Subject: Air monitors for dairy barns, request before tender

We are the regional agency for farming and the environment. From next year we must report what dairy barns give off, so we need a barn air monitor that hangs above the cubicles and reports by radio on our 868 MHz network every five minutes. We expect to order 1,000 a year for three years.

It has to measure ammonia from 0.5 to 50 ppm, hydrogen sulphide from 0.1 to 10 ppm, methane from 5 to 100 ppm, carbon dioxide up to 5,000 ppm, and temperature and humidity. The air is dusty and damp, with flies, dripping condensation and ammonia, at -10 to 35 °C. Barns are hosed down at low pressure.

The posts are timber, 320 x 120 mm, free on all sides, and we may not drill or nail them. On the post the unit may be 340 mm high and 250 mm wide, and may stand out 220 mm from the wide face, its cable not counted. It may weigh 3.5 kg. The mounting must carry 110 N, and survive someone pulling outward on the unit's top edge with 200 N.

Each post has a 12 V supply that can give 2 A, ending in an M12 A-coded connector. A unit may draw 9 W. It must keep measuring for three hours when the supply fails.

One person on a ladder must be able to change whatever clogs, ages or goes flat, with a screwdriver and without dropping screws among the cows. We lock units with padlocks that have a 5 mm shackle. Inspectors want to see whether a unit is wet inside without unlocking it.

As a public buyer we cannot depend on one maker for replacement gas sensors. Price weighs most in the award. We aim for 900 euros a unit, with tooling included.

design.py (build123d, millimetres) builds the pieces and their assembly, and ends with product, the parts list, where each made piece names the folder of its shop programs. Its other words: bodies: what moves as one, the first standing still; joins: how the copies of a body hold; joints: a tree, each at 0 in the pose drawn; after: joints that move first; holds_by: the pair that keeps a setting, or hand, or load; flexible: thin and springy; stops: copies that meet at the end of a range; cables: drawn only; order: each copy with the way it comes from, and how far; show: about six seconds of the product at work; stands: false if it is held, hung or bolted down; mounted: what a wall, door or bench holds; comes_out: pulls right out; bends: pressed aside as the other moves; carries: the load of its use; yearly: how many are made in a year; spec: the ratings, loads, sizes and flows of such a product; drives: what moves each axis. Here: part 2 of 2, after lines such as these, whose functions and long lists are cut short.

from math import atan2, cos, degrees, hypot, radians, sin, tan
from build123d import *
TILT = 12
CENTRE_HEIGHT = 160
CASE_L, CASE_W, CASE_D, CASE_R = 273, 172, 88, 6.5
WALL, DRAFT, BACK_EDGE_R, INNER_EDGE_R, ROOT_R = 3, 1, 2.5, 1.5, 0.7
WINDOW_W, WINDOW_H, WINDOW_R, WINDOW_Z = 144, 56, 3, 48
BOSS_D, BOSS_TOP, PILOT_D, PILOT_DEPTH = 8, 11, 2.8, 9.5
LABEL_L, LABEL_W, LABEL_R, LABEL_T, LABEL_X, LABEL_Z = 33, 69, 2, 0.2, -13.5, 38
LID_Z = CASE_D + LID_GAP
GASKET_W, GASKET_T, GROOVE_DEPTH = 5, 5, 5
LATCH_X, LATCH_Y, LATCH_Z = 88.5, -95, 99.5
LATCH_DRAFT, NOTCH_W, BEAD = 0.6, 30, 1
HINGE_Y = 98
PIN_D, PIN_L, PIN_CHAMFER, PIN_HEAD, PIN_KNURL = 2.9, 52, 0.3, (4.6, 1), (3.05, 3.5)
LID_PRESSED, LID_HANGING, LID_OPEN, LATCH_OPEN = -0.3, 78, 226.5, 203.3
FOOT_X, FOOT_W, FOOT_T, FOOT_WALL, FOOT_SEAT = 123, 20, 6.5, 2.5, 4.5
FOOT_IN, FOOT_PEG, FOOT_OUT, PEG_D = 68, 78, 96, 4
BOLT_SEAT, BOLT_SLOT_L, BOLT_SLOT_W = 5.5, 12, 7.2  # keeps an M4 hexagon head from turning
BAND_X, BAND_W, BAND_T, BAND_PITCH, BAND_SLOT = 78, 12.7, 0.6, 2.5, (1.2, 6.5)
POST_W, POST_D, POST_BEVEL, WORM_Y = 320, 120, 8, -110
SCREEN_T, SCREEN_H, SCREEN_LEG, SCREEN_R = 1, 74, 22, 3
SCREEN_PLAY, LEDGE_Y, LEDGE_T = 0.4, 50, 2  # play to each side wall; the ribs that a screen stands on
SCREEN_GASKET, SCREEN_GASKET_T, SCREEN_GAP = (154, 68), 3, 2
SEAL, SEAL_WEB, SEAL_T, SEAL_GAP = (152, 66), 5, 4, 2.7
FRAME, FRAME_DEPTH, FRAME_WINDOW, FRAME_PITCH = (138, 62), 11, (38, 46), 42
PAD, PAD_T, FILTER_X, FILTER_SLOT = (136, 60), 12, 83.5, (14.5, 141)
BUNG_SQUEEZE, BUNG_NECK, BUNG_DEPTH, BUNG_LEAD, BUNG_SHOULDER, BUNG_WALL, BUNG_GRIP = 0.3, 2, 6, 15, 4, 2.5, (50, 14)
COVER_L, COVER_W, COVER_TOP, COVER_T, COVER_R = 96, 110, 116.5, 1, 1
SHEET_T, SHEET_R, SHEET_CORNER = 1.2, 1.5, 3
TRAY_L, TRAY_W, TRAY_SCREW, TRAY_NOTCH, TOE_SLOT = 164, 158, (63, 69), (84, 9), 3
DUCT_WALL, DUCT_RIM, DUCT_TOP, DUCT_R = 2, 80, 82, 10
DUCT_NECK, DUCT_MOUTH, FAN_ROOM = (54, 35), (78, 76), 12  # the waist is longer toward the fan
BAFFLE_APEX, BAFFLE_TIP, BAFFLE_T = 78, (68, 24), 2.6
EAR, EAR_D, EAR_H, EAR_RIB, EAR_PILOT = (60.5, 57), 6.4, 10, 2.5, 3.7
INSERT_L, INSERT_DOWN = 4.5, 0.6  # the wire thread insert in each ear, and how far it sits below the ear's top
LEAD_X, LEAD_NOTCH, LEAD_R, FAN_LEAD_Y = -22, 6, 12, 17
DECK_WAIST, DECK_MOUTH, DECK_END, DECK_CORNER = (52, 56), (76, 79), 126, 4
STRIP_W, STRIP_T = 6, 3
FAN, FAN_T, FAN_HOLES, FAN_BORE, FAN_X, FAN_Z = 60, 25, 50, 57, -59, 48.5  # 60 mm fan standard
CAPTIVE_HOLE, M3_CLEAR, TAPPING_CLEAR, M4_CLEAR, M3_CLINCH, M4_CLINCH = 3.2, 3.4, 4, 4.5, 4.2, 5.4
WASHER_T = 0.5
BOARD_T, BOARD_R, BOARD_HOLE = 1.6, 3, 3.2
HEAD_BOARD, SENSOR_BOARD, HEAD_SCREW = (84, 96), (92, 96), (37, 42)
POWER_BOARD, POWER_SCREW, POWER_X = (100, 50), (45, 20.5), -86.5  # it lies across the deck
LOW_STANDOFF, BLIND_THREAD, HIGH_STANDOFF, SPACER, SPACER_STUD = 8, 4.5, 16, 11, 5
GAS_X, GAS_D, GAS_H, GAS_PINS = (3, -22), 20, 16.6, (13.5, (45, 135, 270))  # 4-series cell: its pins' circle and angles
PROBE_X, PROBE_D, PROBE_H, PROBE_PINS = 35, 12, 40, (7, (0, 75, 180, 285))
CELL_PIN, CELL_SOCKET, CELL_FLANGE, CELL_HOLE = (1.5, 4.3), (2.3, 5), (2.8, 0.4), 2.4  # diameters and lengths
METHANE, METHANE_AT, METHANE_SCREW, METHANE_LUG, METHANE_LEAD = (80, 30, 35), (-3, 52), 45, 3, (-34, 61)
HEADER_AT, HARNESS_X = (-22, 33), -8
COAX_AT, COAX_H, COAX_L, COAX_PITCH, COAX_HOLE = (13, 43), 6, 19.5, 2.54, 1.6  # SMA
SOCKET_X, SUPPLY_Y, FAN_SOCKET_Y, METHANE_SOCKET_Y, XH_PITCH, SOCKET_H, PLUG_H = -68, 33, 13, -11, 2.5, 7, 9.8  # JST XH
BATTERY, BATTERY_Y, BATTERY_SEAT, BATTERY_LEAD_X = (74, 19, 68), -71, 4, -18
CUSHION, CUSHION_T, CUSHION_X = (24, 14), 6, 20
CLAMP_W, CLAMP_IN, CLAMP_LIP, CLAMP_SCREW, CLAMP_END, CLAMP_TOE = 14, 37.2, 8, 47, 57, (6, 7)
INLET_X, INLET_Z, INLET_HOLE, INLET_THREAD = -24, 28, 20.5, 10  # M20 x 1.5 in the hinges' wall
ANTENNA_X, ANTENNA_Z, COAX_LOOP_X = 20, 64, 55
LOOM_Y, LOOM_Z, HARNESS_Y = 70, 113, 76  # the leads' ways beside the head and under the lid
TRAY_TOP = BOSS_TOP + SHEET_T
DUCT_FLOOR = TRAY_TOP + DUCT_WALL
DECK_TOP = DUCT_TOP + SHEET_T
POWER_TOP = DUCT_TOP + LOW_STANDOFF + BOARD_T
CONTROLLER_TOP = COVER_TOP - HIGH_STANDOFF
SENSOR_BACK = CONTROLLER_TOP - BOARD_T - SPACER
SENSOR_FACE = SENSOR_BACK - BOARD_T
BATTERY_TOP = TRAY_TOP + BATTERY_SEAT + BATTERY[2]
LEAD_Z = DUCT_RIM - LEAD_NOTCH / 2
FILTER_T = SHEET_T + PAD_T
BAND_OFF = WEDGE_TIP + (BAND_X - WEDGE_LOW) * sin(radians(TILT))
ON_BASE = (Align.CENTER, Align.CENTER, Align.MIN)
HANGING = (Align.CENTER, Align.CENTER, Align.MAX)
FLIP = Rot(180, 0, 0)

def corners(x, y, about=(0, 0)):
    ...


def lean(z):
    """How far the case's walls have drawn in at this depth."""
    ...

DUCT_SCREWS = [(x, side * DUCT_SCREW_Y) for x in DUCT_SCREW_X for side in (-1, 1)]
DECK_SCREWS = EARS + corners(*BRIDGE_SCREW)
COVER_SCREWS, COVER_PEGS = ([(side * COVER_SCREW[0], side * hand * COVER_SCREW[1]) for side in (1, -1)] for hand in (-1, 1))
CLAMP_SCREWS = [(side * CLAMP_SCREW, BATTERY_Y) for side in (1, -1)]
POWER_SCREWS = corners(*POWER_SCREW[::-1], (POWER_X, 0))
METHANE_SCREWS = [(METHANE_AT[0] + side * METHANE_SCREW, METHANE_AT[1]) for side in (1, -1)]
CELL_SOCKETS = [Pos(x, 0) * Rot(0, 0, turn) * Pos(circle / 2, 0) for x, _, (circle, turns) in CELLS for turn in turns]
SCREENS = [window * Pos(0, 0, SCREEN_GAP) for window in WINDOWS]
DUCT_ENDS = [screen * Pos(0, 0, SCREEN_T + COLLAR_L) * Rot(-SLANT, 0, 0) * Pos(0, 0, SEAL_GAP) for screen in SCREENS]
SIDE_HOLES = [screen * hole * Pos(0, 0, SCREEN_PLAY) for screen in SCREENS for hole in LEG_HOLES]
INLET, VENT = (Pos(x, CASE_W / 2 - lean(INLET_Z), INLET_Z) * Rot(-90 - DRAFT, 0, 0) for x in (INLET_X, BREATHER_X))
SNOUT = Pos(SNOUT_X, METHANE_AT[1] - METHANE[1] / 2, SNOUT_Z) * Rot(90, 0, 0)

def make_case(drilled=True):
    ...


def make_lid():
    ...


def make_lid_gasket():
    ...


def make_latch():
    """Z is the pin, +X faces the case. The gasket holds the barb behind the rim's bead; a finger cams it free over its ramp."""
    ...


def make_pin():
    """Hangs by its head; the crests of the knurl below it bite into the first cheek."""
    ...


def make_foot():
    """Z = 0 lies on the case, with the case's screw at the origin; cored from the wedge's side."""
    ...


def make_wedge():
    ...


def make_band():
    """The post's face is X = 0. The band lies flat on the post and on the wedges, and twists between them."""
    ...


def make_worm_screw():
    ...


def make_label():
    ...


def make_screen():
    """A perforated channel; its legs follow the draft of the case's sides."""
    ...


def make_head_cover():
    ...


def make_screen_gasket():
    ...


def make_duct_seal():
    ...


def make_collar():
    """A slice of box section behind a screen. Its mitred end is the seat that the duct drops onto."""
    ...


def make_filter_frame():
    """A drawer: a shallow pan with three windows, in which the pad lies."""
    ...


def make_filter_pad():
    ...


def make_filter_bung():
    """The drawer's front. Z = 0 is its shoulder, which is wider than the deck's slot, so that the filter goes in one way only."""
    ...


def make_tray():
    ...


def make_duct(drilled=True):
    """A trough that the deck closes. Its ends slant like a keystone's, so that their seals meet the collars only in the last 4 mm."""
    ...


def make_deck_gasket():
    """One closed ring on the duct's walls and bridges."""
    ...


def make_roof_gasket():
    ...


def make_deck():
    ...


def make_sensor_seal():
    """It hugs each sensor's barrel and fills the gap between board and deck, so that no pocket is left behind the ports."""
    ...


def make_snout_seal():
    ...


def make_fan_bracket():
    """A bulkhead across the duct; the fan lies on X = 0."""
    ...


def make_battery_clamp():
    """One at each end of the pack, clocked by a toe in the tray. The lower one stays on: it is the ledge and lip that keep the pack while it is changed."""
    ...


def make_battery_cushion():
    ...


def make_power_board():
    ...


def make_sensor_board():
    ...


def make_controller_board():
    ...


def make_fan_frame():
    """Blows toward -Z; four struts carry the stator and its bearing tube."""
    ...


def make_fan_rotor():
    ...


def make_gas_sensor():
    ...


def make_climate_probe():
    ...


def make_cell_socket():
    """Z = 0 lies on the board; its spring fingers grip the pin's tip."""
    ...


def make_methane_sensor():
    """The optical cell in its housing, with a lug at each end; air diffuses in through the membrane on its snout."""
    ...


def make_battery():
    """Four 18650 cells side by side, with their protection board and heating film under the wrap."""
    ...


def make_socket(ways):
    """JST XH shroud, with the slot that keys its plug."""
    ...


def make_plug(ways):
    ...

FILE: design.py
def make_pin_header():
    """Six pins at 2.54."""
    with BuildPart() as header:
        Box(15.2, 2.5, 2.5, align=ON_BASE)
        with GridLocations(2.54, 0, 6, 1):
            Box(0.64, 0.64, 8.5, align=ON_BASE)
    return header.part


def make_header_socket():
    with BuildPart() as socket:
        Box(15.7, 2.5, 8.5, align=ON_BASE)
        with Locations((0, 0, 2)):
            with GridLocations(2.54, 0, 6, 1):
                Box(0.64, 0.64, 6.5, align=ON_BASE, mode=Mode.SUBTRACT)
    return socket.part


def make_coax_connector():
    """Right-angle SMA jack, its long barrel along Y; its five legs are left off"""
    with BuildPart() as connector:
        Box(7, 7, COAX_H + 3.5, align=ON_BASE)
        with BuildSketch(Plane.XZ):
            with Locations((0, COAX_H)):
                Circle(6.35 / 2)
        extrude(amount=-COAX_L)
    return connector.part


def make_coax_plug():
    """Right-angle SMA plug. Z = 0 lies on the jack's end; the lead leaves along Y."""
    with BuildPart() as plug:
        with BuildSketch(Plane.XY.offset(-4)):
            RegularPolygon(4, 6, major_radius=False)
        extrude(amount=7)
        Cylinder(6.35 / 2, 4, align=HANGING, mode=Mode.SUBTRACT)
        with Locations((0, 0, 6)):
            Box(6, 6, 6)
            Cylinder(1.5, 9, rotation=(-90, 0, 0), align=ON_BASE)
    return plug.part


def make_antenna():
    with BuildPart() as antenna:
        with BuildSketch():
            RectangleRounded(79, 10, 1)
        extrude(amount=0.8)
        Box(4, 4, 2.6, align=ON_BASE)
    return antenna.part


def make_grommet():
    """Slides into a notch of a 2 mm wall; the lead runs along Y."""
    with BuildPart() as grommet:
        with Locations((0, 0, LEAD_NOTCH / 2)):
            Box(LEAD_NOTCH, DUCT_WALL, LEAD_NOTCH, align=HANGING)
            with GridLocations(0, DUCT_WALL + 1.2, 1, 2):
                Box(LEAD_NOTCH + 3, 1.2, LEAD_NOTCH + 1.5, align=HANGING)
        Cylinder(1.5, 3 * DUCT_WALL, rotation=(90, 0, 0), mode=Mode.SUBTRACT)
    return grommet.part


def make_supply_plug():
    """M12 A-coded panel plug, IEC 61076-2-101. Z = 0 lies on the wall, where its flange has a sealing ring."""
    with BuildPart() as plug:
        with BuildSketch(Plane.XZ):
            Polygon((0, -INLET_THREAD), (10, -INLET_THREAD), (10, 0), (6, 0), (6, 16), (4.2, 16), (4.2, 7), (0, 7), align=None)
        revolve(axis=Axis.Z)
        with BuildSketch():
            RegularPolygon(12, 6, major_radius=False)
        extrude(amount=4)
        with PolarLocations(2.5, 4, 45):
            Cylinder(0.5, 14, align=ON_BASE)
        with Locations((4, 0)):
            Cylinder(0.75, 15, align=ON_BASE)
    return plug.part


def make_breather():
    """Membrane vent, M12 x 1.5. Z = 0 lies on the wall, where it has a sealing ring; it breathes through the sides of its cap."""
    with BuildPart() as vent:
        with BuildSketch():
            RegularPolygon(8.5, 6, major_radius=False)
        extrude(amount=6)
        Cylinder(6, INLET_THREAD, align=HANGING)
        with Locations((0, 0, -1)):
            Cylinder(3, INLET_THREAD, align=HANGING, mode=Mode.SUBTRACT)
        with Locations((0, 0, 3.5)):
            with PolarLocations(8.5, 6, 30):
                Box(4, 4, 1.2, mode=Mode.SUBTRACT)
    return vent.part


def make_locknut(d, flats, high):
    with BuildPart() as nut:
        with BuildSketch():
            RegularPolygon(flats / 2, 6, major_radius=False)
            Circle(d / 2, mode=Mode.SUBTRACT)
        extrude(amount=high)
    return nut.part


# Fasteners
def make_pan_screw(d, length, head, high, point=0):
    with BuildPart() as screw:
        with BuildSketch(Plane.XZ):
            with BuildLine():
                tip = [(d / 10, -length), (d / 2, point - length)] if point else [(0.4 * d, -length), (d / 2, d / 10 - length)]
                Polyline((0.3 * head, high), (0, high), (0, -length), *tip, (d / 2, 0), (head / 2, 0), (head / 2, 0.45 * high))
                RadiusArc((head / 2, 0.45 * high), (0.3 * head, high), -head / 3)
            make_face()
        revolve(axis=Axis.Z)
        with Locations([Pos(0, 0, high) * Rot(0, 0, turn) for turn in (0, 90)]):
            Box(head / 2, d / 4, high, mode=Mode.SUBTRACT)
    return screw.part


def make_wave_washer():
    with BuildPart() as washer:
        Cylinder(4.5, WASHER_T, align=ON_BASE)
        Hole(2.15)
    return washer.part


def make_hex_bolt():
    with BuildPart() as bolt:
        with BuildSketch():
            RegularPolygon(3.5, 6, major_radius=False, rotation=30)
        extrude(amount=2.8)
        Cylinder(2, 20, align=HANGING)
    return bolt.part


def make_wing_nut():
    with BuildPart() as nut:
        with BuildSketch(Plane.XZ) as wing:
            Polygon((2.5, 1.8), (4, 1.8), (10.4, 7.5), (8.5, 11), (5.5, 9), (2.5, 5), align=None)
            fillet(wing.vertices().sort_by(Axis.X)[-2:], 2)
        extrude(amount=0.8, both=True)
        mirror(about=Plane.YZ)
        Cone(4, 3.2, 5.2, align=ON_BASE)
        Hole(2)
    return nut.part


def make_clinch_nut(d, shank, body, high):
    with BuildPart() as nut:
        Cylinder(body / 2, high, align=ON_BASE)
        Cylinder(shank / 2, 0.9, align=HANGING)
        Hole(d / 2)
    return nut.part


def make_thread_insert():
    """A wire thread insert, drawn as a sleeve. Z = 0 is its upper end."""
    with BuildPart() as insert:
        Cylinder(EAR_PILOT / 2, INSERT_L, align=HANGING)
        Hole(1.5)
    return insert.part


def make_standoff(length, thread):
    with BuildPart() as standoff:
        Cylinder(M3_CLINCH / 2, length, align=ON_BASE)
        with Locations((0, 0, length)):
            Hole(1.5, thread)
    return standoff.part


def make_spacer():
    with BuildPart() as spacer:
        with BuildSketch():
            RegularPolygon(2.75, 6, major_radius=False)
        extrude(amount=SPACER)
        Cylinder(1.5, SPACER_STUD, align=HANGING)
        with Locations((0, 0, SPACER)):
            Hole(1.5, 7)
    return spacer.part


# Places
BOX = Pos(0, 0, CENTRE_HEIGHT) * Rot(0, 0, 90) * Rot(0, -90 - TILT, 0)
POST = BOX * Pos(BAND_X, 0, -FOOT_T) * Rot(0, 90 + TILT, 0) * Pos(BAND_OFF, 0)
FAN_PLACE = BOX * Pos(FAN_X, 0, FAN_Z) * Rot(0, 90, 0)
LATCHES = [BOX * Pos(side * LATCH_X, LATCH_Y, LATCH_Z) * Plane.YZ.location for side in (1, -1)]
HINGES = [BOX * Pos(side * LATCH_X, HINGE_Y, LID_Z) * Plane.YZ.location for side in (1, -1)]
LABEL = BOX * Pos(LABEL_X, lean(LABEL_Z) - CASE_W / 2, LABEL_Z) * Rot(90 + DRAFT, 0, 0)
ANTENNA = BOX * Pos(ANTENNA_X, CASE_W / 2 - WALL - lean(ANTENNA_Z), ANTENNA_Z) * Rot(90 - DRAFT, 0, 0)
SUPPLY_PLUG, BREATHER = BOX * INLET, BOX * VENT
BUNG = BOX * Pos(FILTER_X, 0, DUCT_RIM) * Rot(0, -DRAFT / 2, 0) * Pos(FILTER_T / 2, 0, DECK_TOP - DUCT_RIM)
FILTER = BUNG * Pos(-FILTER_T / 2, 0, -BUNG_DEPTH - FRAME[1] / 2) * Plane.YZ.location
SENSORS = BOX * Pos(0, 0, SENSOR_FACE) * FLIP
POWER = BOX * Pos(POWER_X, 0, POWER_TOP) * Rot(0, 0, 90)
COAX = BOX * Pos(COAX_AT[0], COAX_AT[1] + COAX_L, CONTROLLER_TOP + COAX_H) * Rot(-90, 0, -90)
LYING = Pos(0, -SOCKET_H, 2.9) * Rot(-90, 0, 180)  # an angled socket, from the board's edge
TWO_WAY, FOUR_WAY, FIVE_WAY = (BOX * Pos(SOCKET_X, y, POWER_TOP) * Rot(0, 0, 90) for y in (SUPPLY_Y, FAN_SOCKET_Y, METHANE_SOCKET_Y))
SIX_WAY = POWER * Rot(0, 0, 90) * Pos(0, POWER_BOARD[0] / 2) * LYING
EIGHT_WAY = [POWER * Rot(0, 0, -90) * Pos(0, POWER_BOARD[0] / 2) * LYING, BOX * Pos(HARNESS_X, HEAD_BOARD[1] / 2, CONTROLLER_TOP) * LYING]


def at(x, y, z, frame=BOX):
    return list((frame * Pos(x, y, z)).position)


def toward(x, y, z, frame=BOX):
    return list((frame * Pos(x, y, z)).position - frame.position)


def named(piece, last, first=1):
    return [f"{piece}-{k}" for k in range(first, last + 1)]


def put(copies, way, travel):
    return {"put": copies if isinstance(copies, list) else [copies], "from": way, "travel": travel}


def lead(d, finish, radius, *points):
    """A cable through these corners, each rounded to this radius."""
    with BuildLine() as way:
        FilletPolyline(*points, radius=radius)
    edges = way.wire().order_edges()
    stations = [(edge @ 0, edge % 0) for edge in edges] + [(edges[-1] @ 1, edges[-1] % 1)]
    return {"d": d, "finish": finish, "through": [["case", at(*point), toward(*heading)] for point, heading in stations]}


def in_box(frame, x=0, y=0, z=PLUG_H):
    """A point of this frame in the box's coordinates: a plug's back, if no other is given."""
    return tuple((BOX.inverse() * frame * Pos(x, y, z)).position)


if __name__ == "__main__":
    latch, pin, foot, wedge, screen = make_latch(), make_pin(), make_foot(), make_wedge(), make_screen()
    gas_sensor, cell_socket, spacer, hex_bolt, wing_nut = make_gas_sensor(), make_cell_socket(), make_spacer(), make_hex_bolt(), make_wing_nut()
    screen_gasket, collar, duct_seal, wave_washer = make_screen_gasket(), make_collar(), make_duct_seal(), make_wave_washer()
    cushion, battery_clamp = make_battery_cushion(), make_battery_clamp()
    m3x5, m3x8 = (make_pan_screw(3, length, 5.6, 2.4) for length in (5, 8))
    m4x8, m4x30 = (make_pan_screw(4, length, 8, 3.1) for length in (8, 30))
    tray_screw, foot_screw = (make_pan_screw(3.5, length, 6.6, 2.9, 2.8) for length in (9.5, 13))
    wedge_screw, thread_insert = make_pan_screw(4.2, 32, 8, 3.5, 3.4), make_thread_insert()
    captive_screw, long_captive_screw = (make_pan_screw(3, length, 6.6, 2) for length in (6, 8))
    m3_nut, m4_nut = make_clinch_nut(3, M3_CLINCH, 6.3, 1.5), make_clinch_nut(4, M4_CLINCH, 7.9, 2)
    low_standoff, high_standoff = make_standoff(LOW_STANDOFF, BLIND_THREAD), make_standoff(HIGH_STANDOFF, HIGH_STANDOFF)
    assembly = Compound(children=[
        BOX * make_case(),  # Case-1
        BOX * make_lid(),  # Lid-1
        BOX * Pos(0, 0, LID_Z + GROOVE_DEPTH - GASKET_T) * make_lid_gasket(),  # Lid gasket-1
        *[place * latch for place in LATCHES],  # Latch
        *[place * pin for place in LATCHES + HINGES],  # Pin
        LABEL * make_label(),  # Label-1
        *[BOX * Pos(x, y) * Rot(0, 0, 90 if y > 0 else -90) * FLIP * foot for x, y in corners(FOOT_X, FOOT_IN)],  # Foot
        *[BOX * Pos(x, y, -FOOT_SEAT) * FLIP * foot_screw for x, y in corners(FOOT_X, FOOT_IN)],  # Foot screw
        *[BOX * Pos(0, y, -FOOT_T) * Rot(90, 0, 0) * wedge for y in (-FOOT_OUT, FOOT_OUT)],  # Wedge
        *[BOX * Pos(FOOT_X, y) * wedge_screw for y in (-FOOT_OUT, FOOT_OUT)],  # Wedge screw
        *[BOX * Pos(-FOOT_X, y, -FOOT_T - BOLT_SEAT) * FLIP * hex_bolt for y in (-FOOT_OUT, FOOT_OUT)],  # Wedge bolt
        *[BOX * Pos(-FOOT_X, y) * wave_washer for y in (-FOOT_OUT, FOOT_OUT)],  # Wave washer
        *[BOX * Pos(-FOOT_X, y, WASHER_T) * Rot(0, 0, 20) * wing_nut for y in (-FOOT_OUT, FOOT_OUT)],  # Wing nut
        POST * make_band(),  # Band-1
        POST * Pos(POST_D + 5.5, WORM_Y) * Rot(90, 0, 0) * make_worm_screw(),  # Worm screw-1
        *[BOX * place * screen for place in SCREENS],  # Screen
        *[BOX * hole * Pos(0, 0, WALL) * m4x8 for hole in SIDE_HOLES],  # Side screw
        *[BOX * hole * Pos(0, 0, -SCREEN_PLAY - SCREEN_T) * FLIP * m4_nut for hole in SIDE_HOLES],  # Press nut M4
        *[BOX * place * Pos(0, 0, -SCREEN_GASKET_T) * screen_gasket for place in SCREENS],  # Screen gasket
        *[BOX * place * Pos(0, 0, SCREEN_T) * collar for place in SCREENS],  # Collar
        *[BOX * place * Pos(0, 0, -SEAL_T) * duct_seal for place in DUCT_ENDS],  # Duct seal
        FILTER * make_filter_frame(),  # Filter frame-1
        FILTER * Pos(0, 0, SHEET_T) * make_filter_pad(),  # Filter pad-1
        BUNG * make_filter_bung(),  # Filter bung-1
        BOX * Pos(0, 0, BOSS_TOP) * make_tray(),  # Tray-1
        *[BOX * Pos(x, y, TRAY_TOP) * tray_screw for x, y in corners(*TRAY_SCREW)],  # Tray screw
        *[BOX * Pos(x, y, BOSS_TOP) * FLIP * m3_nut for x, y in DUCT_SCREWS + CLAMP_SCREWS + METHANE_SCREWS],  # Press nut M3
        BOX * make_duct(),  # Duct-1
        BOX * Pos(LEAD_X, DUCT_NECK[1] - DUCT_WALL / 2, LEAD_Z) * make_grommet(),  # Grommet-1
        *[BOX * Pos(x, y, DUCT_FLOOR) * m3x8 for x, y in DUCT_SCREWS[:2]],  # Long screw M3
        *[BOX * Pos(x, y, DUCT_FLOOR + SHEET_T) * long_captive_screw for x, y in DUCT_SCREWS[2:]],  # Long captive screw
        BOX * Pos(FAN_X, 0, DUCT_FLOOR) * make_fan_bracket(),  # Fan bracket-1
        *[FAN_PLACE * Pos(x, y, -SHEET_T) * FLIP * m4_nut for x, y in corners(FAN_HOLES / 2, FAN_HOLES / 2)],  # Press nut M4
        FAN_PLACE * make_fan_frame(),  # Fan frame-1
        FAN_PLACE * make_fan_rotor(),  # Fan rotor-1
        *[FAN_PLACE * Pos(x, y, FAN_T) * m4x30 for x, y in corners(FAN_HOLES / 2, FAN_HOLES / 2)],  # Fan screw
        BOX * Pos(*METHANE_AT, TRAY_TOP) * make_methane_sensor(),  # Methane sensor-1
        BOX * SNOUT * make_snout_seal(),  # Snout seal-1
        *[BOX * Pos(x, y, TRAY_TOP + METHANE_LUG) * m3x8 for x, y in METHANE_SCREWS],  # Long screw M3
        BOX * Pos(0, 0, DUCT_TOP) * make_deck(),  # Deck-1
        BOX * Pos(0, 0, DUCT_TOP - STRIP_T) * make_deck_gasket(),  # Deck gasket-1
        BOX * Pos(0, 0, DUCT_TOP - STRIP_T) * make_roof_gasket(),  # Roof gasket-1
        *[BOX * Pos(x, y, DUCT_TOP - INSERT_DOWN) * thread_insert for x, y in DECK_SCREWS],  # Thread insert
        *[BOX * Pos(x, y, DUCT_TOP) * FLIP * m3_nut for x, y in COVER_SCREWS],  # Press nut M3
        SENSORS * Pos(0, 0, -BOARD_T) * make_sensor_board(),  # Sensor board-1
        SENSORS * make_sensor_seal(),  # Sensor seal-1
        *[SENSORS * place * cell_socket for place in CELL_SOCKETS],  # Cell socket
        SENSORS * Pos(GAS_X[0], 0, CELL_FLANGE[1]) * gas_sensor,  # Ammonia sensor-1
        SENSORS * Pos(GAS_X[1], 0, CELL_FLANGE[1]) * gas_sensor,  # Sulphide sensor-1
        SENSORS * Pos(PROBE_X, 0, CELL_FLANGE[1]) * make_climate_probe(),  # Climate probe-1
        BOX * Pos(*HEADER_AT, SENSOR_BACK) * make_pin_header(),  # Pin header-1
        *[BOX * Pos(x, y, SENSOR_BACK + SPACER) * FLIP * spacer for x, y in corners(*HEAD_SCREW)],  # Spacer
        BOX * Pos(0, 0, SENSOR_BACK + SPACER) * make_controller_board(),  # Controller board-1
        BOX * Pos(*HEADER_AT, SENSOR_BACK + SPACER) * FLIP * make_header_socket(),  # Header socket-1
        BOX * Pos(*COAX_AT, CONTROLLER_TOP) * make_coax_connector(),  # Coax connector-1
        COAX * make_coax_plug(),  # Coax plug-1
        *[SENSORS * Pos(x, y) * m3x5 for x, y in corners(*HEAD_SCREW)],  # Screw M3
        BOX * Pos(0, 0, DECK_TOP) * make_head_cover(),  # Head cover-1
        *[BOX * Pos(x, y, COVER_TOP) * FLIP * high_standoff for x, y in corners(*HEAD_SCREW)],  # High standoff
        *[BOX * Pos(x, y, DECK_TOP + COVER_T) * captive_screw for x, y in COVER_SCREWS],  # Captive screw
        *[BOX * Pos(x, y, DUCT_TOP) * low_standoff for x, y in POWER_SCREWS],  # Low standoff
        POWER * Pos(0, 0, -BOARD_T) * make_power_board(),  # Power board-1
        *[BOX * Pos(x, y, POWER_TOP) * m3x5 for x, y in POWER_SCREWS],  # Screw M3
        TWO_WAY * make_socket(2),  # Power socket-1
        TWO_WAY * make_plug(2),  # Power plug-1
        SIX_WAY * make_socket(6),  # Battery socket-1
        SIX_WAY * make_plug(6),  # Battery plug-1
        FOUR_WAY * make_socket(4),  # Fan socket-1
        FOUR_WAY * make_plug(4),  # Fan plug-1
        FIVE_WAY * make_socket(5),  # Methane socket-1
        FIVE_WAY * make_plug(5),  # Methane plug-1
        *[place * make_socket(8) for place in EIGHT_WAY],  # Angled socket
        *[place * make_plug(8) for place in EIGHT_WAY],  # Harness plug
        *[BOX * Pos(x, BATTERY_Y, TRAY_TOP) * cushion for x in (CUSHION_X, -CUSHION_X)],  # Battery cushion
        BOX * Pos(0, BATTERY_Y, TRAY_TOP + BATTERY_SEAT) * make_battery(),  # Battery-1
        *[BOX * Pos(0, BATTERY_Y, TRAY_TOP) * Rot(0, 0, turn) * battery_clamp for turn in (0, 180)],  # Battery clamp
        *[BOX * Pos(x, y, TRAY_TOP + SHEET_T) * captive_screw for x, y in CLAMP_SCREWS],  # Captive screw
        *[BOX * Pos(x, y, DECK_TOP) * captive_screw for x, y in DECK_SCREWS],  # Captive screw
        ANTENNA * make_antenna(),  # Antenna-1
        SUPPLY_PLUG * make_supply_plug(),  # Supply plug-1
        SUPPLY_PLUG * Pos(0, 0, -WALL) * FLIP * make_locknut(20, 26, 6),  # Locknut-1
        BREATHER * make_breather(),  # Breather-1
        BREATHER * Pos(0, 0, -WALL) * FLIP * make_locknut(12, 17, 5),  # Breather nut-1
    ])

UP, DOWN, FRONT, BACK = toward(1, 0, 0), toward(-1, 0, 0), toward(0, 0, 1), toward(0, 0, -1)
HINGE_SIDE, LATCH_SIDE, FILTER_OUT = toward(0, 1, 0), toward(0, -1, 0), toward(0, 1, 0, FILTER)
POLES = ((-XH_PITCH / 2, "red plastic"), (XH_PITCH / 2, "black plastic"))
GREY, STAINLESS = "#a3abad plastic", "stainless steel 304"
A2 = {"material": STAINLESS, "finish": "stainless steel"}
HARD = {"material": "stainless steel 420", "finish": "stainless steel"}  # hardened: the grade of clinch fastener for 304 sheet
FOAM = {"material": "foam", "finish": "black foam"}  # soft closed-cell EPDM, ASTM D1056 2A1, where no other is named; no silicone anywhere
NYLON = {"material": "PA6", "finish": "white plastic"}
CELL = {"material": "ABS", "finish": "dark grey plastic"}
CLAMP = "worm-drive band clamp 12.7 x 0.6, stainless, for 300 mm"
BLOWER = "axial fan 60 x 60 x 25 with potted brushless motor, IP68, salt-fog proof, 5 V 1.8 W, 4000 rpm, two sealed stainless ball bearings, PWM and tacho"
POWER_SOCKETS = ["Power socket-1", "Battery socket-1", "Fan socket-1", "Methane socket-1", "Angled socket-1"]

product = {
    "name": "Barn air monitor",
    "yearly": 1000,
    "pieces": {
        "Case": {"folder": "case", "material": "ASA", "finish": GREY},
        "Lid": {"folder": "lid", "material": "PC", "finish": "clear"},
        "Lid gasket": {"folder": "lid_gasket", "material": "foam", "finish": "black rubber"},  # soft closed-cell EPDM, ASTM D1056 2A1: about 55 N in all
        "Latch": {"folder": "latch", "material": "ASA", "finish": "#b0b9be plastic"},
        "Pin": {"folder": "pin", **A2},
        "Label": {"folder": "label", "material": "PET", "finish": "white plastic"},
        "Foot": {"folder": "foot", "material": "PA6-GF30", "finish": GREY},
        "Wedge": {"folder": "wedge", "material": "oak", "finish": "oak"},
        "Screen": {"folder": "screen", "material": STAINLESS, "finish": "#666866 paint"},
        "Screen gasket": {"folder": "screen_gasket", **FOAM},
        "Collar": {"folder": "collar", "material": "aluminium 6063-T6", "finish": "aluminium"},
        "Filter frame": {"folder": "filter_frame", **A2},
        "Filter pad": {"folder": "filter_pad", "material": "felt", "finish": "grey felt"},  # bonded polyester fleece, ISO 16890 ePM10 55 %
        "Filter bung": {"folder": "filter_bung", "material": "rubber EPDM", "finish": "black rubber"},  # 45 Shore A
        "Duct seal": {"folder": "duct_seal", **FOAM},
        "Tray": {"folder": "tray", **A2},
        "Duct": {"folder": "duct", "material": "ASA", "finish": GREY},
        "Fan bracket": {"folder": "fan_bracket", **A2},
        "Deck": {"folder": "deck", **A2},
        "Deck gasket": {"folder": "deck_gasket", **FOAM},
        "Roof gasket": {"folder": "roof_gasket", **FOAM},
        "Sensor seal": {"folder": "sensor_seal", **FOAM},  # very soft microcellular urethane, 15 N in all
        "Snout seal": {"folder": "snout_seal", **FOAM},
        "Head cover": {"folder": "head_cover", "material": "aluminium 5052-H32", "finish": "white paint"},
        "Battery clamp": {"folder": "battery_clamp", **A2},
        "Battery cushion": {"folder": "battery_cushion", **FOAM},
        "Power board": {"folder": "power_board", "material": "FR4", "finish": "green plastic"},
        "Sensor board": {"folder": "sensor_board", "material": "FR4", "finish": "green plastic"},
        "Controller board": {"folder": "controller_board", "material": "FR4", "finish": "green plastic"},
        "Band": {"bought": CLAMP, **A2, "grams": 58, "flexible": True},
        "Worm screw": {"bought": CLAMP, **A2, "grams": 9},
        "Fan frame": {"bought": BLOWER, "material": "PBT-GF30", "finish": "black plastic", "grams": 45},
        "Fan rotor": {"bought": BLOWER, "material": "PBT-GF30", "finish": "black plastic", "grams": 20},
        "Ammonia sensor": {"bought": "electrochemical NH3 cell, 4-series, three electrodes, 0 to 50 ppm, resolves 0.3 ppm, PTFE membrane", **CELL, "grams": 5},
        "Sulphide sensor": {"bought": "electrochemical H2S cell, 4-series, three electrodes, 0 to 10 ppm, resolves 0.02 ppm, PTFE membrane", **CELL, "grams": 5},
        "Climate probe": {"bought": "plug-in temperature and humidity probe 12 x 40, SHT31 in its tip behind a PTFE cap, 0.3 K, 2 % RH, I2C", **CELL, "grams": 4},
        "Methane sensor": {"bought": "long-path infrared gas module (1 m White cell), CH4 0 to 2500 ppm, resolves 1 ppm, CO2 0 to 8000 ppm, 5 V 0.6 W, UART, PTFE membrane, with lead",
                           **CELL, "grams": 60},
        "Cell socket": {"bought": "solder-in receptacle for a 1.5 mm pin, gold plated", "material": "phosphor bronze", "finish": "gold", "grams": 0.1},
        "Battery": {"bought": "LiFePO4 battery pack 6.4 V 3.2 Ah, four 18650 cells, with protection board, 3 A fuse, 10k thermistor "
                              "and 5 V 3.5 W heating film with thermal cut-out inside, and a sheathed lead",
                    "material": "PVC", "finish": "#2a5fa8 plastic", "grams": 177},
        "Antenna": {"bought": "adhesive antenna 868 MHz, 79 x 10", "material": "FR4", "finish": "black plastic", "grams": 2},
        "Coax connector": {"bought": "SMA right-angle board jack, long barrel", "material": "brass C360", "finish": "gold", "grams": 5,
                           "threads": [{"male": True, "d": 6.35, "pitch": 0.7, "from": [0, COAX_L - 10, COAX_H], "to": [0, COAX_L, COAX_H]}]},
        "Coax plug": {"bought": "SMA right-angle plug on the antenna's lead", "material": "brass C360", "finish": "gold", "grams": 4,
                      "threads": [{"male": False, "d": 6.35, "pitch": 0.7, "from": [0, 0, -4], "to": [0, 0, 0]}]},
        "Pin header": {"bought": "pin header 1 x 6, 2.54 mm, 3 A", "material": "PBT-GF30", "finish": "black plastic", "grams": 0.4},
        "Header socket": {"bought": "socket strip 1 x 6, 2.54 mm, 3 A", "material": "PBT-GF30", "finish": "black plastic", "grams": 0.6},
        "Power socket": {"bought": "JST B2B-XH-A socket, 3 A", **NYLON, "grams": 0.3},
        "Power plug": {"bought": "JST XHP-2 plug, 3 A", **NYLON, "grams": 0.3},
        "Battery socket": {"bought": "JST S6B-XH-A socket, 3 A", **NYLON, "grams": 0.7},  # its bent legs are left off
        "Battery plug": {"bought": "JST XHP-6 plug, 3 A", **NYLON, "grams": 0.7},
        "Fan socket": {"bought": "JST B4B-XH-A socket, 3 A", **NYLON, "grams": 0.5},
        "Fan plug": {"bought": "JST XHP-4 plug, 3 A", **NYLON, "grams": 0.5},
        "Methane socket": {"bought": "JST B5B-XH-A socket, 3 A", **NYLON, "grams": 0.6},
        "Methane plug": {"bought": "JST XHP-5 plug, 3 A", **NYLON, "grams": 0.6},
        "Angled socket": {"bought": "JST S8B-XH-A socket, 3 A", **NYLON, "grams": 0.9},  # its bent legs are left off
        "Harness plug": {"bought": "JST XHP-8 plug, 3 A", **NYLON, "grams": 0.9},
        "Supply plug": {"bought": "M12 panel plug, A-coded, 12 V 4 A, IP67, with leads and sealing ring, for an M20 x 1.5 locknut", "material": "PA6-GF30",
                        "finish": "black plastic", "grams": 12, "threads": [{"male": True, "d": 20, "pitch": 1.5, "from": [0, 0, 0], "to": [0, 0, -INLET_THREAD]}]},
        "Locknut": {"bought": "gland locknut M20 x 1.5, polyamide", "material": "PA6", "finish": "black plastic", "grams": 2,
                    "threads": [{"male": False, "d": 20, "pitch": 1.5, "from": [0, 0, 0], "to": [0, 0, 6]}]},
        "Breather": {"bought": "screw-in membrane vent M12 x 1.5, ePTFE, IP68, with sealing ring", "material": "PA6", "finish": GREY, "grams": 2,
                     "threads": [{"male": True, "d": 12, "pitch": 1.5, "from": [0, 0, 0], "to": [0, 0, -INLET_THREAD]}]},
        "Breather nut": {"bought": "gland locknut M12 x 1.5, polyamide", "material": "PA6", "finish": "black plastic", "grams": 1,
                         "threads": [{"male": False, "d": 12, "pitch": 1.5, "from": [0, 0, 0], "to": [0, 0, 5]}]},
        "Grommet": {"bought": "slit slide-in grommet for a 3 mm lead, EPDM", "material": "rubber", "finish": "black rubber", "grams": 0.3},
        "Spacer": {"bought": "hexagon spacer M3 x 11, male and female", **A2, "grams": 2,
                   "threads": [{"male": True, "d": 3, "pitch": 0.5, "from": [0, 0, 0], "to": [0, 0, -SPACER_STUD]},
                               {"male": False, "d": 3, "pitch": 0.5, "from": [0, 0, SPACER], "to": [0, 0, SPACER - 7]}]},
        "Side screw": {"bought": "ISO7045 M4x8 with nylon patch and an EPDM sealing ring under its head", **A2},
        "Fan screw": {"bought": "ISO7045 M4x30 with nylon patch", **A2},
        "Long screw M3": {"bought": "ISO7045 M3x8 with nylon patch", **A2},
        "Screw M3": {"bought": "ISO7045 M3x5 with nylon patch", **A2},
        "Captive screw": {"bought": "self-clinching captive screw M3x6, cross recess, spins in its sheet, hardened, for stainless sheet", **HARD, "grams": 0.8,
                          "threads": [{"male": True, "d": 3, "pitch": 0.5, "from": [0, 0, -1.2], "to": [0, 0, -6]}]},
        "Long captive screw": {"bought": "self-clinching captive screw M3x8, cross recess, spins in its sheet, hardened, for stainless sheet", **HARD, "grams": 0.9,
                               "threads": [{"male": True, "d": 3, "pitch": 0.5, "from": [0, 0, -1.2], "to": [0, 0, -8]}]},
        "Foot screw": {"bought": "TAPPING 3.5x13", **A2},
        "Tray screw": {"bought": "TAPPING 3.5x9.5", **A2},
        "Thread insert": {"bought": "wire thread insert M3 x 4.5, stainless", **A2, "grams": 0.1,
                          "threads": [{"male": False, "d": 3, "pitch": 0.5, "from": [0, 0, 0], "to": [0, 0, -INSERT_L]}]},
        "Wedge screw": {"bought": "TAPPING 4.2x32", **A2},
        "Wedge bolt": {"bought": "ISO4017 M4x20", **A2},
        "Wave washer": {"bought": "DIN137 M4", **A2},
        "Wing nut": {"bought": "DIN315 M4", **A2},
        "Press nut M3": {"bought": "CLINCH M3", **HARD},
        "Press nut M4": {"bought": "CLINCH M4", **HARD},
        "Low standoff": {"bought": "blind self-clinching standoff M3 x 8, hardened, for stainless sheet", **HARD, "grams": 0.7,
                         "threads": [{"male": False, "d": 3, "pitch": 0.5, "from": [0, 0, LOW_STANDOFF], "to": [0, 0, LOW_STANDOFF - BLIND_THREAD]}]},
        "High standoff": {"bought": "STANDOFF M3x16", "finish": "stainless steel"},
    },
    "bodies": {
        "case": ["Case-1"],
        "lid": ["Lid-1", "Lid gasket-1", *named("Pin", 4)],
        "upper latch": ["Latch-1"],
        "lower latch": ["Latch-2"],
        "fan rotor": ["Fan rotor-1"],
        "filter": ["Filter frame-1", "Filter pad-1", "Filter bung-1"],
    },
    "joins": [
        *[[pin, "Lid-1", "press"] for pin in named("Pin", 4)],
        # Hardened self-clinching nuts and standoffs: the sheet flows into a groove that is not drawn
        *[[nut, "Screen-1", "press"] for nut in named("Press nut M4", 4)],
        *[[nut, "Screen-2", "press"] for nut in named("Press nut M4", 8, 5)],
        *[[nut, "Fan bracket-1", "press"] for nut in named("Press nut M4", 12, 9)],
        *[[nut, "Tray-1", "press"] for nut in named("Press nut M3", 8)],
        *[[nut, "Deck-1", "press"] for nut in named("Press nut M3", 10, 9) + named("Low standoff", 4)],
        *[[post, "Head cover-1", "press"] for post in named("High standoff", 4)],
        *[[insert, "Duct-1", "press"] for insert in named("Thread insert", 8)],  # wound into the tapped ears, where they spring outward
        ["Lid gasket-1", "Lid-1", "glue"], ["Label-1", "Case-1", "glue"], ["Antenna-1", "Case-1", "glue"],
        ["Filter bung-1", "Filter frame-1", "glue"], ["Filter pad-1", "Filter frame-1", "press"],
        *[[f"Collar-{k}", f"Screen-{k}", "glue"] for k in (1, 2)],  # epoxy, cured in a jig; the duct keeps the joint pressed
        *[[f"Screen gasket-{k}", f"Screen-{k}", "glue"] for k in (1, 2)],
        *[[seal, "Duct-1", "glue"] for seal in named("Duct seal", 2)],
        *[["Band-1", wedge, "clamp"] for wedge in named("Wedge", 2)],  # the band squeezes both wedges against the barn's post, which is no piece
        *[[cushion, "Tray-1", "glue"] for cushion in named("Battery cushion", 2)],
        ["Deck gasket-1", "Deck-1", "glue"], ["Roof gasket-1", "Deck-1", "glue"], ["Sensor seal-1", "Sensor board-1", "glue"], ["Snout seal-1", "Methane sensor-1", "glue"],
        *[[part, "Sensor board-1", "solder"] for part in ("Pin header-1", *named("Cell socket", 10))],
        *[[part, "Controller board-1", "solder"] for part in ("Header socket-1", "Angled socket-2", "Coax connector-1")],
        *[[part, "Power board-1", "solder"] for part in POWER_SOCKETS],
        # Cells and probe hold by their sockets' springs, the plugs by their contacts and two small ribs; all pull out by hand
        *[[cell, socket, "press"] for cell, socket in zip(3 * ["Ammonia sensor-1"] + 3 * ["Sulphide sensor-1"] + 4 * ["Climate probe-1"], named("Cell socket", 10))],
        *[[plug, socket, "press"] for plug, socket in zip(("Power plug-1", "Battery plug-1", "Fan plug-1", "Methane plug-1", "Harness plug-1"), POWER_SOCKETS)],
        ["Harness plug-2", "Angled socket-2", "press"],
    ],
    "joints": [
        {"name": "lid", "type": "hinge", "on": "case", "moves": "lid", "at": at(0, HINGE_Y, LID_Z), "axis": DOWN, "range": [LID_PRESSED, LID_OPEN],
         "after": {"upper latch": 90, "lower latch": 90}, "holds_by": ["Latch-1", "Case-1"]},
        *[{"name": name, "type": "hinge", "on": "lid", "moves": name, "at": at(side * LATCH_X, LATCH_Y, LATCH_Z), "axis": DOWN, "range": [0, LATCH_OPEN],
           "after": {"lid": LID_PRESSED}, "holds_by": [copy, "Case-1"]} for name, copy, side in (("upper latch", "Latch-1", 1), ("lower latch", "Latch-2", -1))],
        {"name": "fan", "type": "hinge", "on": "case", "moves": "fan rotor", "at": at(0, 0, FAN_T / 2, FAN_PLACE), "axis": UP},
        {"name": "filter", "type": "slide", "on": "case", "moves": "filter", "at": at(0, 0, PAD_T / 2, FILTER), "axis": FILTER_OUT,
         "range": [0, 85], "comes_out": True, "after": {"upper latch": 90, "lower latch": 90, "lid": LID_HANGING},
         "holds_by": ["Filter pad-1", "Duct-1"]},  # pushed home, it is also held by its bung in the deck's slot
    ],
    "stops": [
        {"joint": "lid", "at": LID_PRESSED, "between": ["Lid-1", "Case-1"]},
        {"joint": "lid", "at": 0, "between": ["Latch-1", "Case-1"]},
        {"joint": "lid", "at": LID_OPEN, "between": ["Lid-1", "Case-1"]},
        {"joint": "upper latch", "at": LATCH_OPEN, "between": ["Latch-1", "Lid-1"]},
        {"joint": "lower latch", "at": LATCH_OPEN, "between": ["Latch-2", "Lid-1"]},
        {"joint": "filter", "at": 0, "between": ["Filter bung-1", "Deck-1"]},
    ],
    "bends": [["Lid gasket-1", "Case-1"]],  # the gasket gives as the latches pass their beads
    "drives": [{"joint": "fan", "by": ["Fan frame-1", "Fan rotor-1"], "rated": 0.002, "peak": 0.004, "speed": 24000, "brake": False}],

    # Rails
    #   12 V, 0.73 A of 2 A: remote supply, M12 isolating plug in the hinges' wall, power board J1; 1 A fuse in a holder, thermal cut-out, bidirectional suppressor, reverse diodes.
    #   6.4 V, 3.2 Ah: battery, power board J2; fused in the pack and on the board. Charger U2 gives 0.5 A up to 6.9 V, from 0 to 40 C only, and then stops.
    #     The pack takes over through a diode, gives 0.7 A, and is cut off at 2.8 V a cell.
    #   5 V, 0.8 A at most, and 0.7 A more while the pack is heated, of 3 A: step-down converter on the power board, in regulation down to that cut-off; harness to the controller.
    #   3.3 V, 0.3 A at most: regulator on the controller; 5 mA go on by the pin header to the sensor board.
    # Loads
    #   Fan, 5 V 0.36 A: power board J4 by the fan lead; PWM and tacho reach the controller by the harness.
    #   Methane and CO2 module, 5 V 0.12 A: power board J5 by its own lead; its UART reaches the controller by the harness.
    #   Ammonia and sulphide cells, unheated: potentiostats U3 and U4 and converter U2 of the sensor board. These and the climate probe: I2C by the pin header.
    #   Radio: controller J3 by the coaxial lead to the antenna.
    #   Heating film in the pack, 5 V 0.7 A: power board J2 by the battery lead, back by the pack's minus core; on only while 12 V is live and the charger rests.
    # There is no brake or stop button: the unit is dead once its supply and its battery are unplugged.
    "cables": [
        *[lead(1.5, finish, 5, in_box(SUPPLY_PLUG, y, 0, -INLET_THREAD), (INLET_X + y, LOOM_Y - 0.5, INLET_Z), (INLET_X + y, LOOM_Y - 0.5, LOOM_Z - 2 + y),
               (SOCKET_X + LEAD_R, LOOM_Y - 0.5, LOOM_Z - 2 + y), (SOCKET_X, SUPPLY_Y - y, LOOM_Z - 2 + y), in_box(TWO_WAY, -y))
          for y, finish in POLES],  # supply, 0.34 mm2 to each pole
        lead(3.5, "black plastic", 10.5, (BATTERY_LEAD_X, BATTERY_Y, BATTERY_TOP), (BATTERY_LEAD_X, BATTERY_Y, BATTERY_TOP + 11),
             (POWER_X, BATTERY_Y, in_box(SIX_WAY)[2]), in_box(SIX_WAY)),  # battery, sheathed: 2 x 0.34 mm2, and 2 x 0.14 mm2 for thermistor and film
        lead(3, "black rubber", 9, (FAN_X + FAN_T, FAN_LEAD_Y, LEAD_Z), (LEAD_X, FAN_LEAD_Y, LEAD_Z), (LEAD_X, LOOM_Y - 5, LEAD_Z), (LEAD_X, LOOM_Y - 5, LOOM_Z + 2),
             (POWER_X, LOOM_Y - 5, LOOM_Z + 2), (SOCKET_X, FAN_SOCKET_Y, LOOM_Z), in_box(FOUR_WAY)),  # fan, 4 x 0.14 mm2
        lead(3.5, "grey plastic", 10.5, (*METHANE_LEAD, TRAY_TOP + METHANE[2]), (*METHANE_LEAD, LOOM_Z - 8), (SOCKET_X + LEAD_R, METHANE_LEAD[1], LOOM_Z - 8),
             (SOCKET_X + LEAD_R, SUPPLY_Y, LOOM_Z), (SOCKET_X, METHANE_SOCKET_Y, LOOM_Z), in_box(FIVE_WAY)),  # methane module, 4 x 0.14 mm2 and its screen
        lead(4.5, "grey plastic", 14, in_box(EIGHT_WAY[0]), (POWER_X, HARNESS_Y, in_box(EIGHT_WAY[0])[2]), (HARNESS_X, HARNESS_Y, in_box(EIGHT_WAY[1])[2]),
             in_box(EIGHT_WAY[1])),  # harness, 8 x 0.14 mm2
        lead(1.2, "black rubber", 8, in_box(COAX, 0, 9, 6), in_box(COAX, 0, COAX_LOOP_X - COAX_AT[0], 6), in_box(ANTENNA, COAX_LOOP_X - ANTENNA_X, 0, 5),
             in_box(ANTENNA, 2, 0, 1.7)),  # antenna, coaxial, in a slack loop
    ],
    "order": [
        *[{"group": name, "steps": [
            {"put": [f"Screen-{end + 1}"]}, *[put(f"Press nut M4-{k + 1}", toward(0, 0, -1, BOX * SIDE_HOLES[k]), 10) for k in range(4 * end, 4 * end + 4)],
            put(f"Collar-{end + 1}", toward(0, 0, 1, BOX * SCREENS[end]), 30), put(f"Screen gasket-{end + 1}", toward(0, 0, -1, BOX * SCREENS[end]), 10)]}
          for end, name in enumerate(("top screen", "bottom screen"))],
        {"group": "power board", "steps": [{"put": ["Power board-1"]}, put(POWER_SOCKETS, FRONT, 15)]},
        {"group": "sensor board", "steps": [
            {"put": ["Sensor board-1"]}, put(named("Cell socket", 10), BACK, 10), put("Pin header-1", FRONT, 15), put("Sensor seal-1", BACK, 10),
            put(["Ammonia sensor-1", "Sulphide sensor-1", "Climate probe-1"], BACK, 15)]},
        {"group": "controller", "steps": [{"put": ["Controller board-1"]}, put(["Angled socket-2", "Coax connector-1"], FRONT, 15), put("Header socket-1", BACK, 15)]},
        # The head lifts off as one after two plugs and two captive screws, and its cells then pull out
        {"group": "head", "steps": [
            {"put": ["Head cover-1"]}, put(named("High standoff", 4), FRONT, 20), put("@controller", BACK, 40), put(named("Spacer", 4), BACK, 30),
            put("@sensor board", BACK, 25), put(named("Screw M3", 4), BACK, 50), put("Harness plug-2", HINGE_SIDE, 30)]},
        {"group": "fan", "steps": [
            {"put": ["Fan bracket-1"]}, put(named("Press nut M4", 12, 9), DOWN, 25), put(["Fan frame-1", "Fan rotor-1"], UP, 30), put(named("Fan screw", 4), UP, 35)]},
        {"group": "methane", "steps": [{"put": ["Methane sensor-1"]}, put("Snout seal-1", LATCH_SIDE, 20)]},
        {"group": "deck", "steps": [
            {"put": ["Deck-1"]}, put(named("Press nut M3", 10, 9) + named("Low standoff", 4), BACK, 15), put(["Deck gasket-1", "Roof gasket-1"], BACK, 10),
            put("@power board", FRONT, 20), put(named("Screw M3", 8, 5), FRONT, 20)]},
        {"group": "tray", "steps": [
            {"put": ["Tray-1"]}, put(named("Press nut M3", 8), BACK, 20), put(named("Battery cushion", 2), FRONT, 20),
            put("Battery clamp-2", FRONT, 30), put("Captive screw-4", FRONT, 85),
            put("Duct-1", FRONT, 90), put("@fan", FRONT, 85), put(named("Long screw M3", 2), FRONT, 90),
            put(named("Long captive screw", 2), FRONT, 90), put(named("Thread insert", 8), FRONT, 20), put("Grommet-1", FRONT, 20),
            put("@methane", HINGE_SIDE, 60), put(named("Long screw M3", 4, 3), FRONT, 90),
            *[put(f"Duct seal-{k + 1}", toward(0, 0, -1, BOX * end), 20) for k, end in enumerate(DUCT_ENDS)]]},
        {"group": "filter", "steps": [{"put": ["Filter frame-1"]}, put("Filter bung-1", FILTER_OUT, 10), put("Filter pad-1", toward(0, 0, 1, FILTER), 25)]},
        {"group": "lid", "steps": [{"put": ["Lid-1"]}, put("Lid gasket-1", BACK, 15)]},
        {"put": ["Case-1"]},
        put(named("Foot", 4), BACK, 10), put(named("Foot screw", 4), BACK, 20),
        put("Supply plug-1", toward(0, 0, 1, SUPPLY_PLUG), 35), put("Locknut-1", toward(0, 0, -1, SUPPLY_PLUG), 20),
        put("Breather-1", toward(0, 0, 1, BREATHER), 35), put("Breather nut-1", toward(0, 0, -1, BREATHER), 20),
        # A screen goes down with its gasket clear of the wall, until the ramps of its ledges press it home
        *[{"put": [name], "path": [toward(0, y, z, BOX * screen) for y, z in ((1.5, 0), (4, 1.9), (80, 0))]} for name, screen in zip(("@top screen", "@bottom screen"), SCREENS)],
        *[put(f"Side screw-{k + 1}", toward(0, 0, 1, BOX * hole), 35) for k, hole in enumerate(SIDE_HOLES)],
        put("Antenna-1", FRONT, 35), put("@tray", FRONT, 95), put(named("Tray screw", 4), FRONT, 120),
        put("@deck", FRONT, 25), put(named("Captive screw", 12, 5), FRONT, 30), put("@head", FRONT, 60), put(named("Captive screw", 2), FRONT, 45),  # captive screws are pressed into their sheets first, and stand here where they are driven
        {"put": ["Harness plug-1"], "path": [toward(0, 12, 0), toward(0, 0, 40)]}, put("Coax plug-1", HINGE_SIDE, 70),
        {"put": ["Battery-1"], "path": [toward(CLAMP_LIP + 1, 0, 0), toward(0, 0, 105)]}, put("Battery clamp-1", FRONT, 115), put("Captive screw-3", FRONT, 115),
        put(["Power plug-1", "Fan plug-1", "Methane plug-1"], FRONT, 30), put("Battery plug-1", LATCH_SIDE, 70), put("@filter", FILTER_OUT, 110),
        put("@lid", FRONT, 70), {"put": named("Pin", 4, 3), "path": [toward(PIN_L + 4, 0, 0), toward(0, 20, 0)]},
        {"put": named("Latch", 2), "path": [toward(0, 0, -BEAD), toward(0, -20, 0)]},
        {"put": named("Pin", 2), "path": [toward(PIN_L + 4, 0, 0), toward(0, -20, 0)]},
        put("Label-1", toward(0, -1, 0), 30),
        put(["Band-1", "Worm screw-1"], BACK, 40),  # in the barn it comes last: opened, threaded behind the case and closed round the post
        put(named("Wedge", 2), UP, 290), put(named("Wedge screw", 2), FRONT, 35), put(named("Wedge bolt", 2), BACK, 30),
        put(named("Wave washer", 2), FRONT, 15), put(named("Wing nut", 2), FRONT, 15),
    ],
    "show": [
        {"move": {"fan": 2160}, "seconds": 1.5, "steady": True},
        {"move": {"lid": LID_PRESSED}, "seconds": 0.2},
        {"move": {"upper latch": 110, "lower latch": 110}, "seconds": 0.6},
        {"move": {"lid": LID_HANGING, "fan": 3600}, "seconds": 1.2},
        {"move": {"filter": 70}, "seconds": 0.6},
        {"move": {"filter": 0}, "seconds": 0.6},
        {"move": {"lid": LID_PRESSED, "fan": 5040}, "seconds": 1.2},
        {"move": {"upper latch": 0, "lower latch": 0}, "seconds": 0.6},
        {"move": {"lid": 0}, "seconds": 0.2},
    ],
    "carries": [{"on": ["Case-1"], "newtons": 110}],  # the mount holds four times the unit's weight
    "stands": False,
    "mounted": named("Wedge", 2),  # held on the post by the band's pull and friction
    "spec": {
        "grams": 2850,
        "volts": 12, "watts": 9, "run_hours": 3,
        "loads": [{"on": "Case-1", "newtons": 200, "way": FRONT, "at": at(CASE_L / 2, 0, CASE_D - WALL)}],  # a hand pulls on the top rim
        "flows": [{"of": "air", "bar": 0, "in": at(BAFFLE_APEX - 3, 42, WINDOW_Z), "out": at(-DECK_END + 4, 0, WINDOW_Z), "bore": 6}],
    },
}
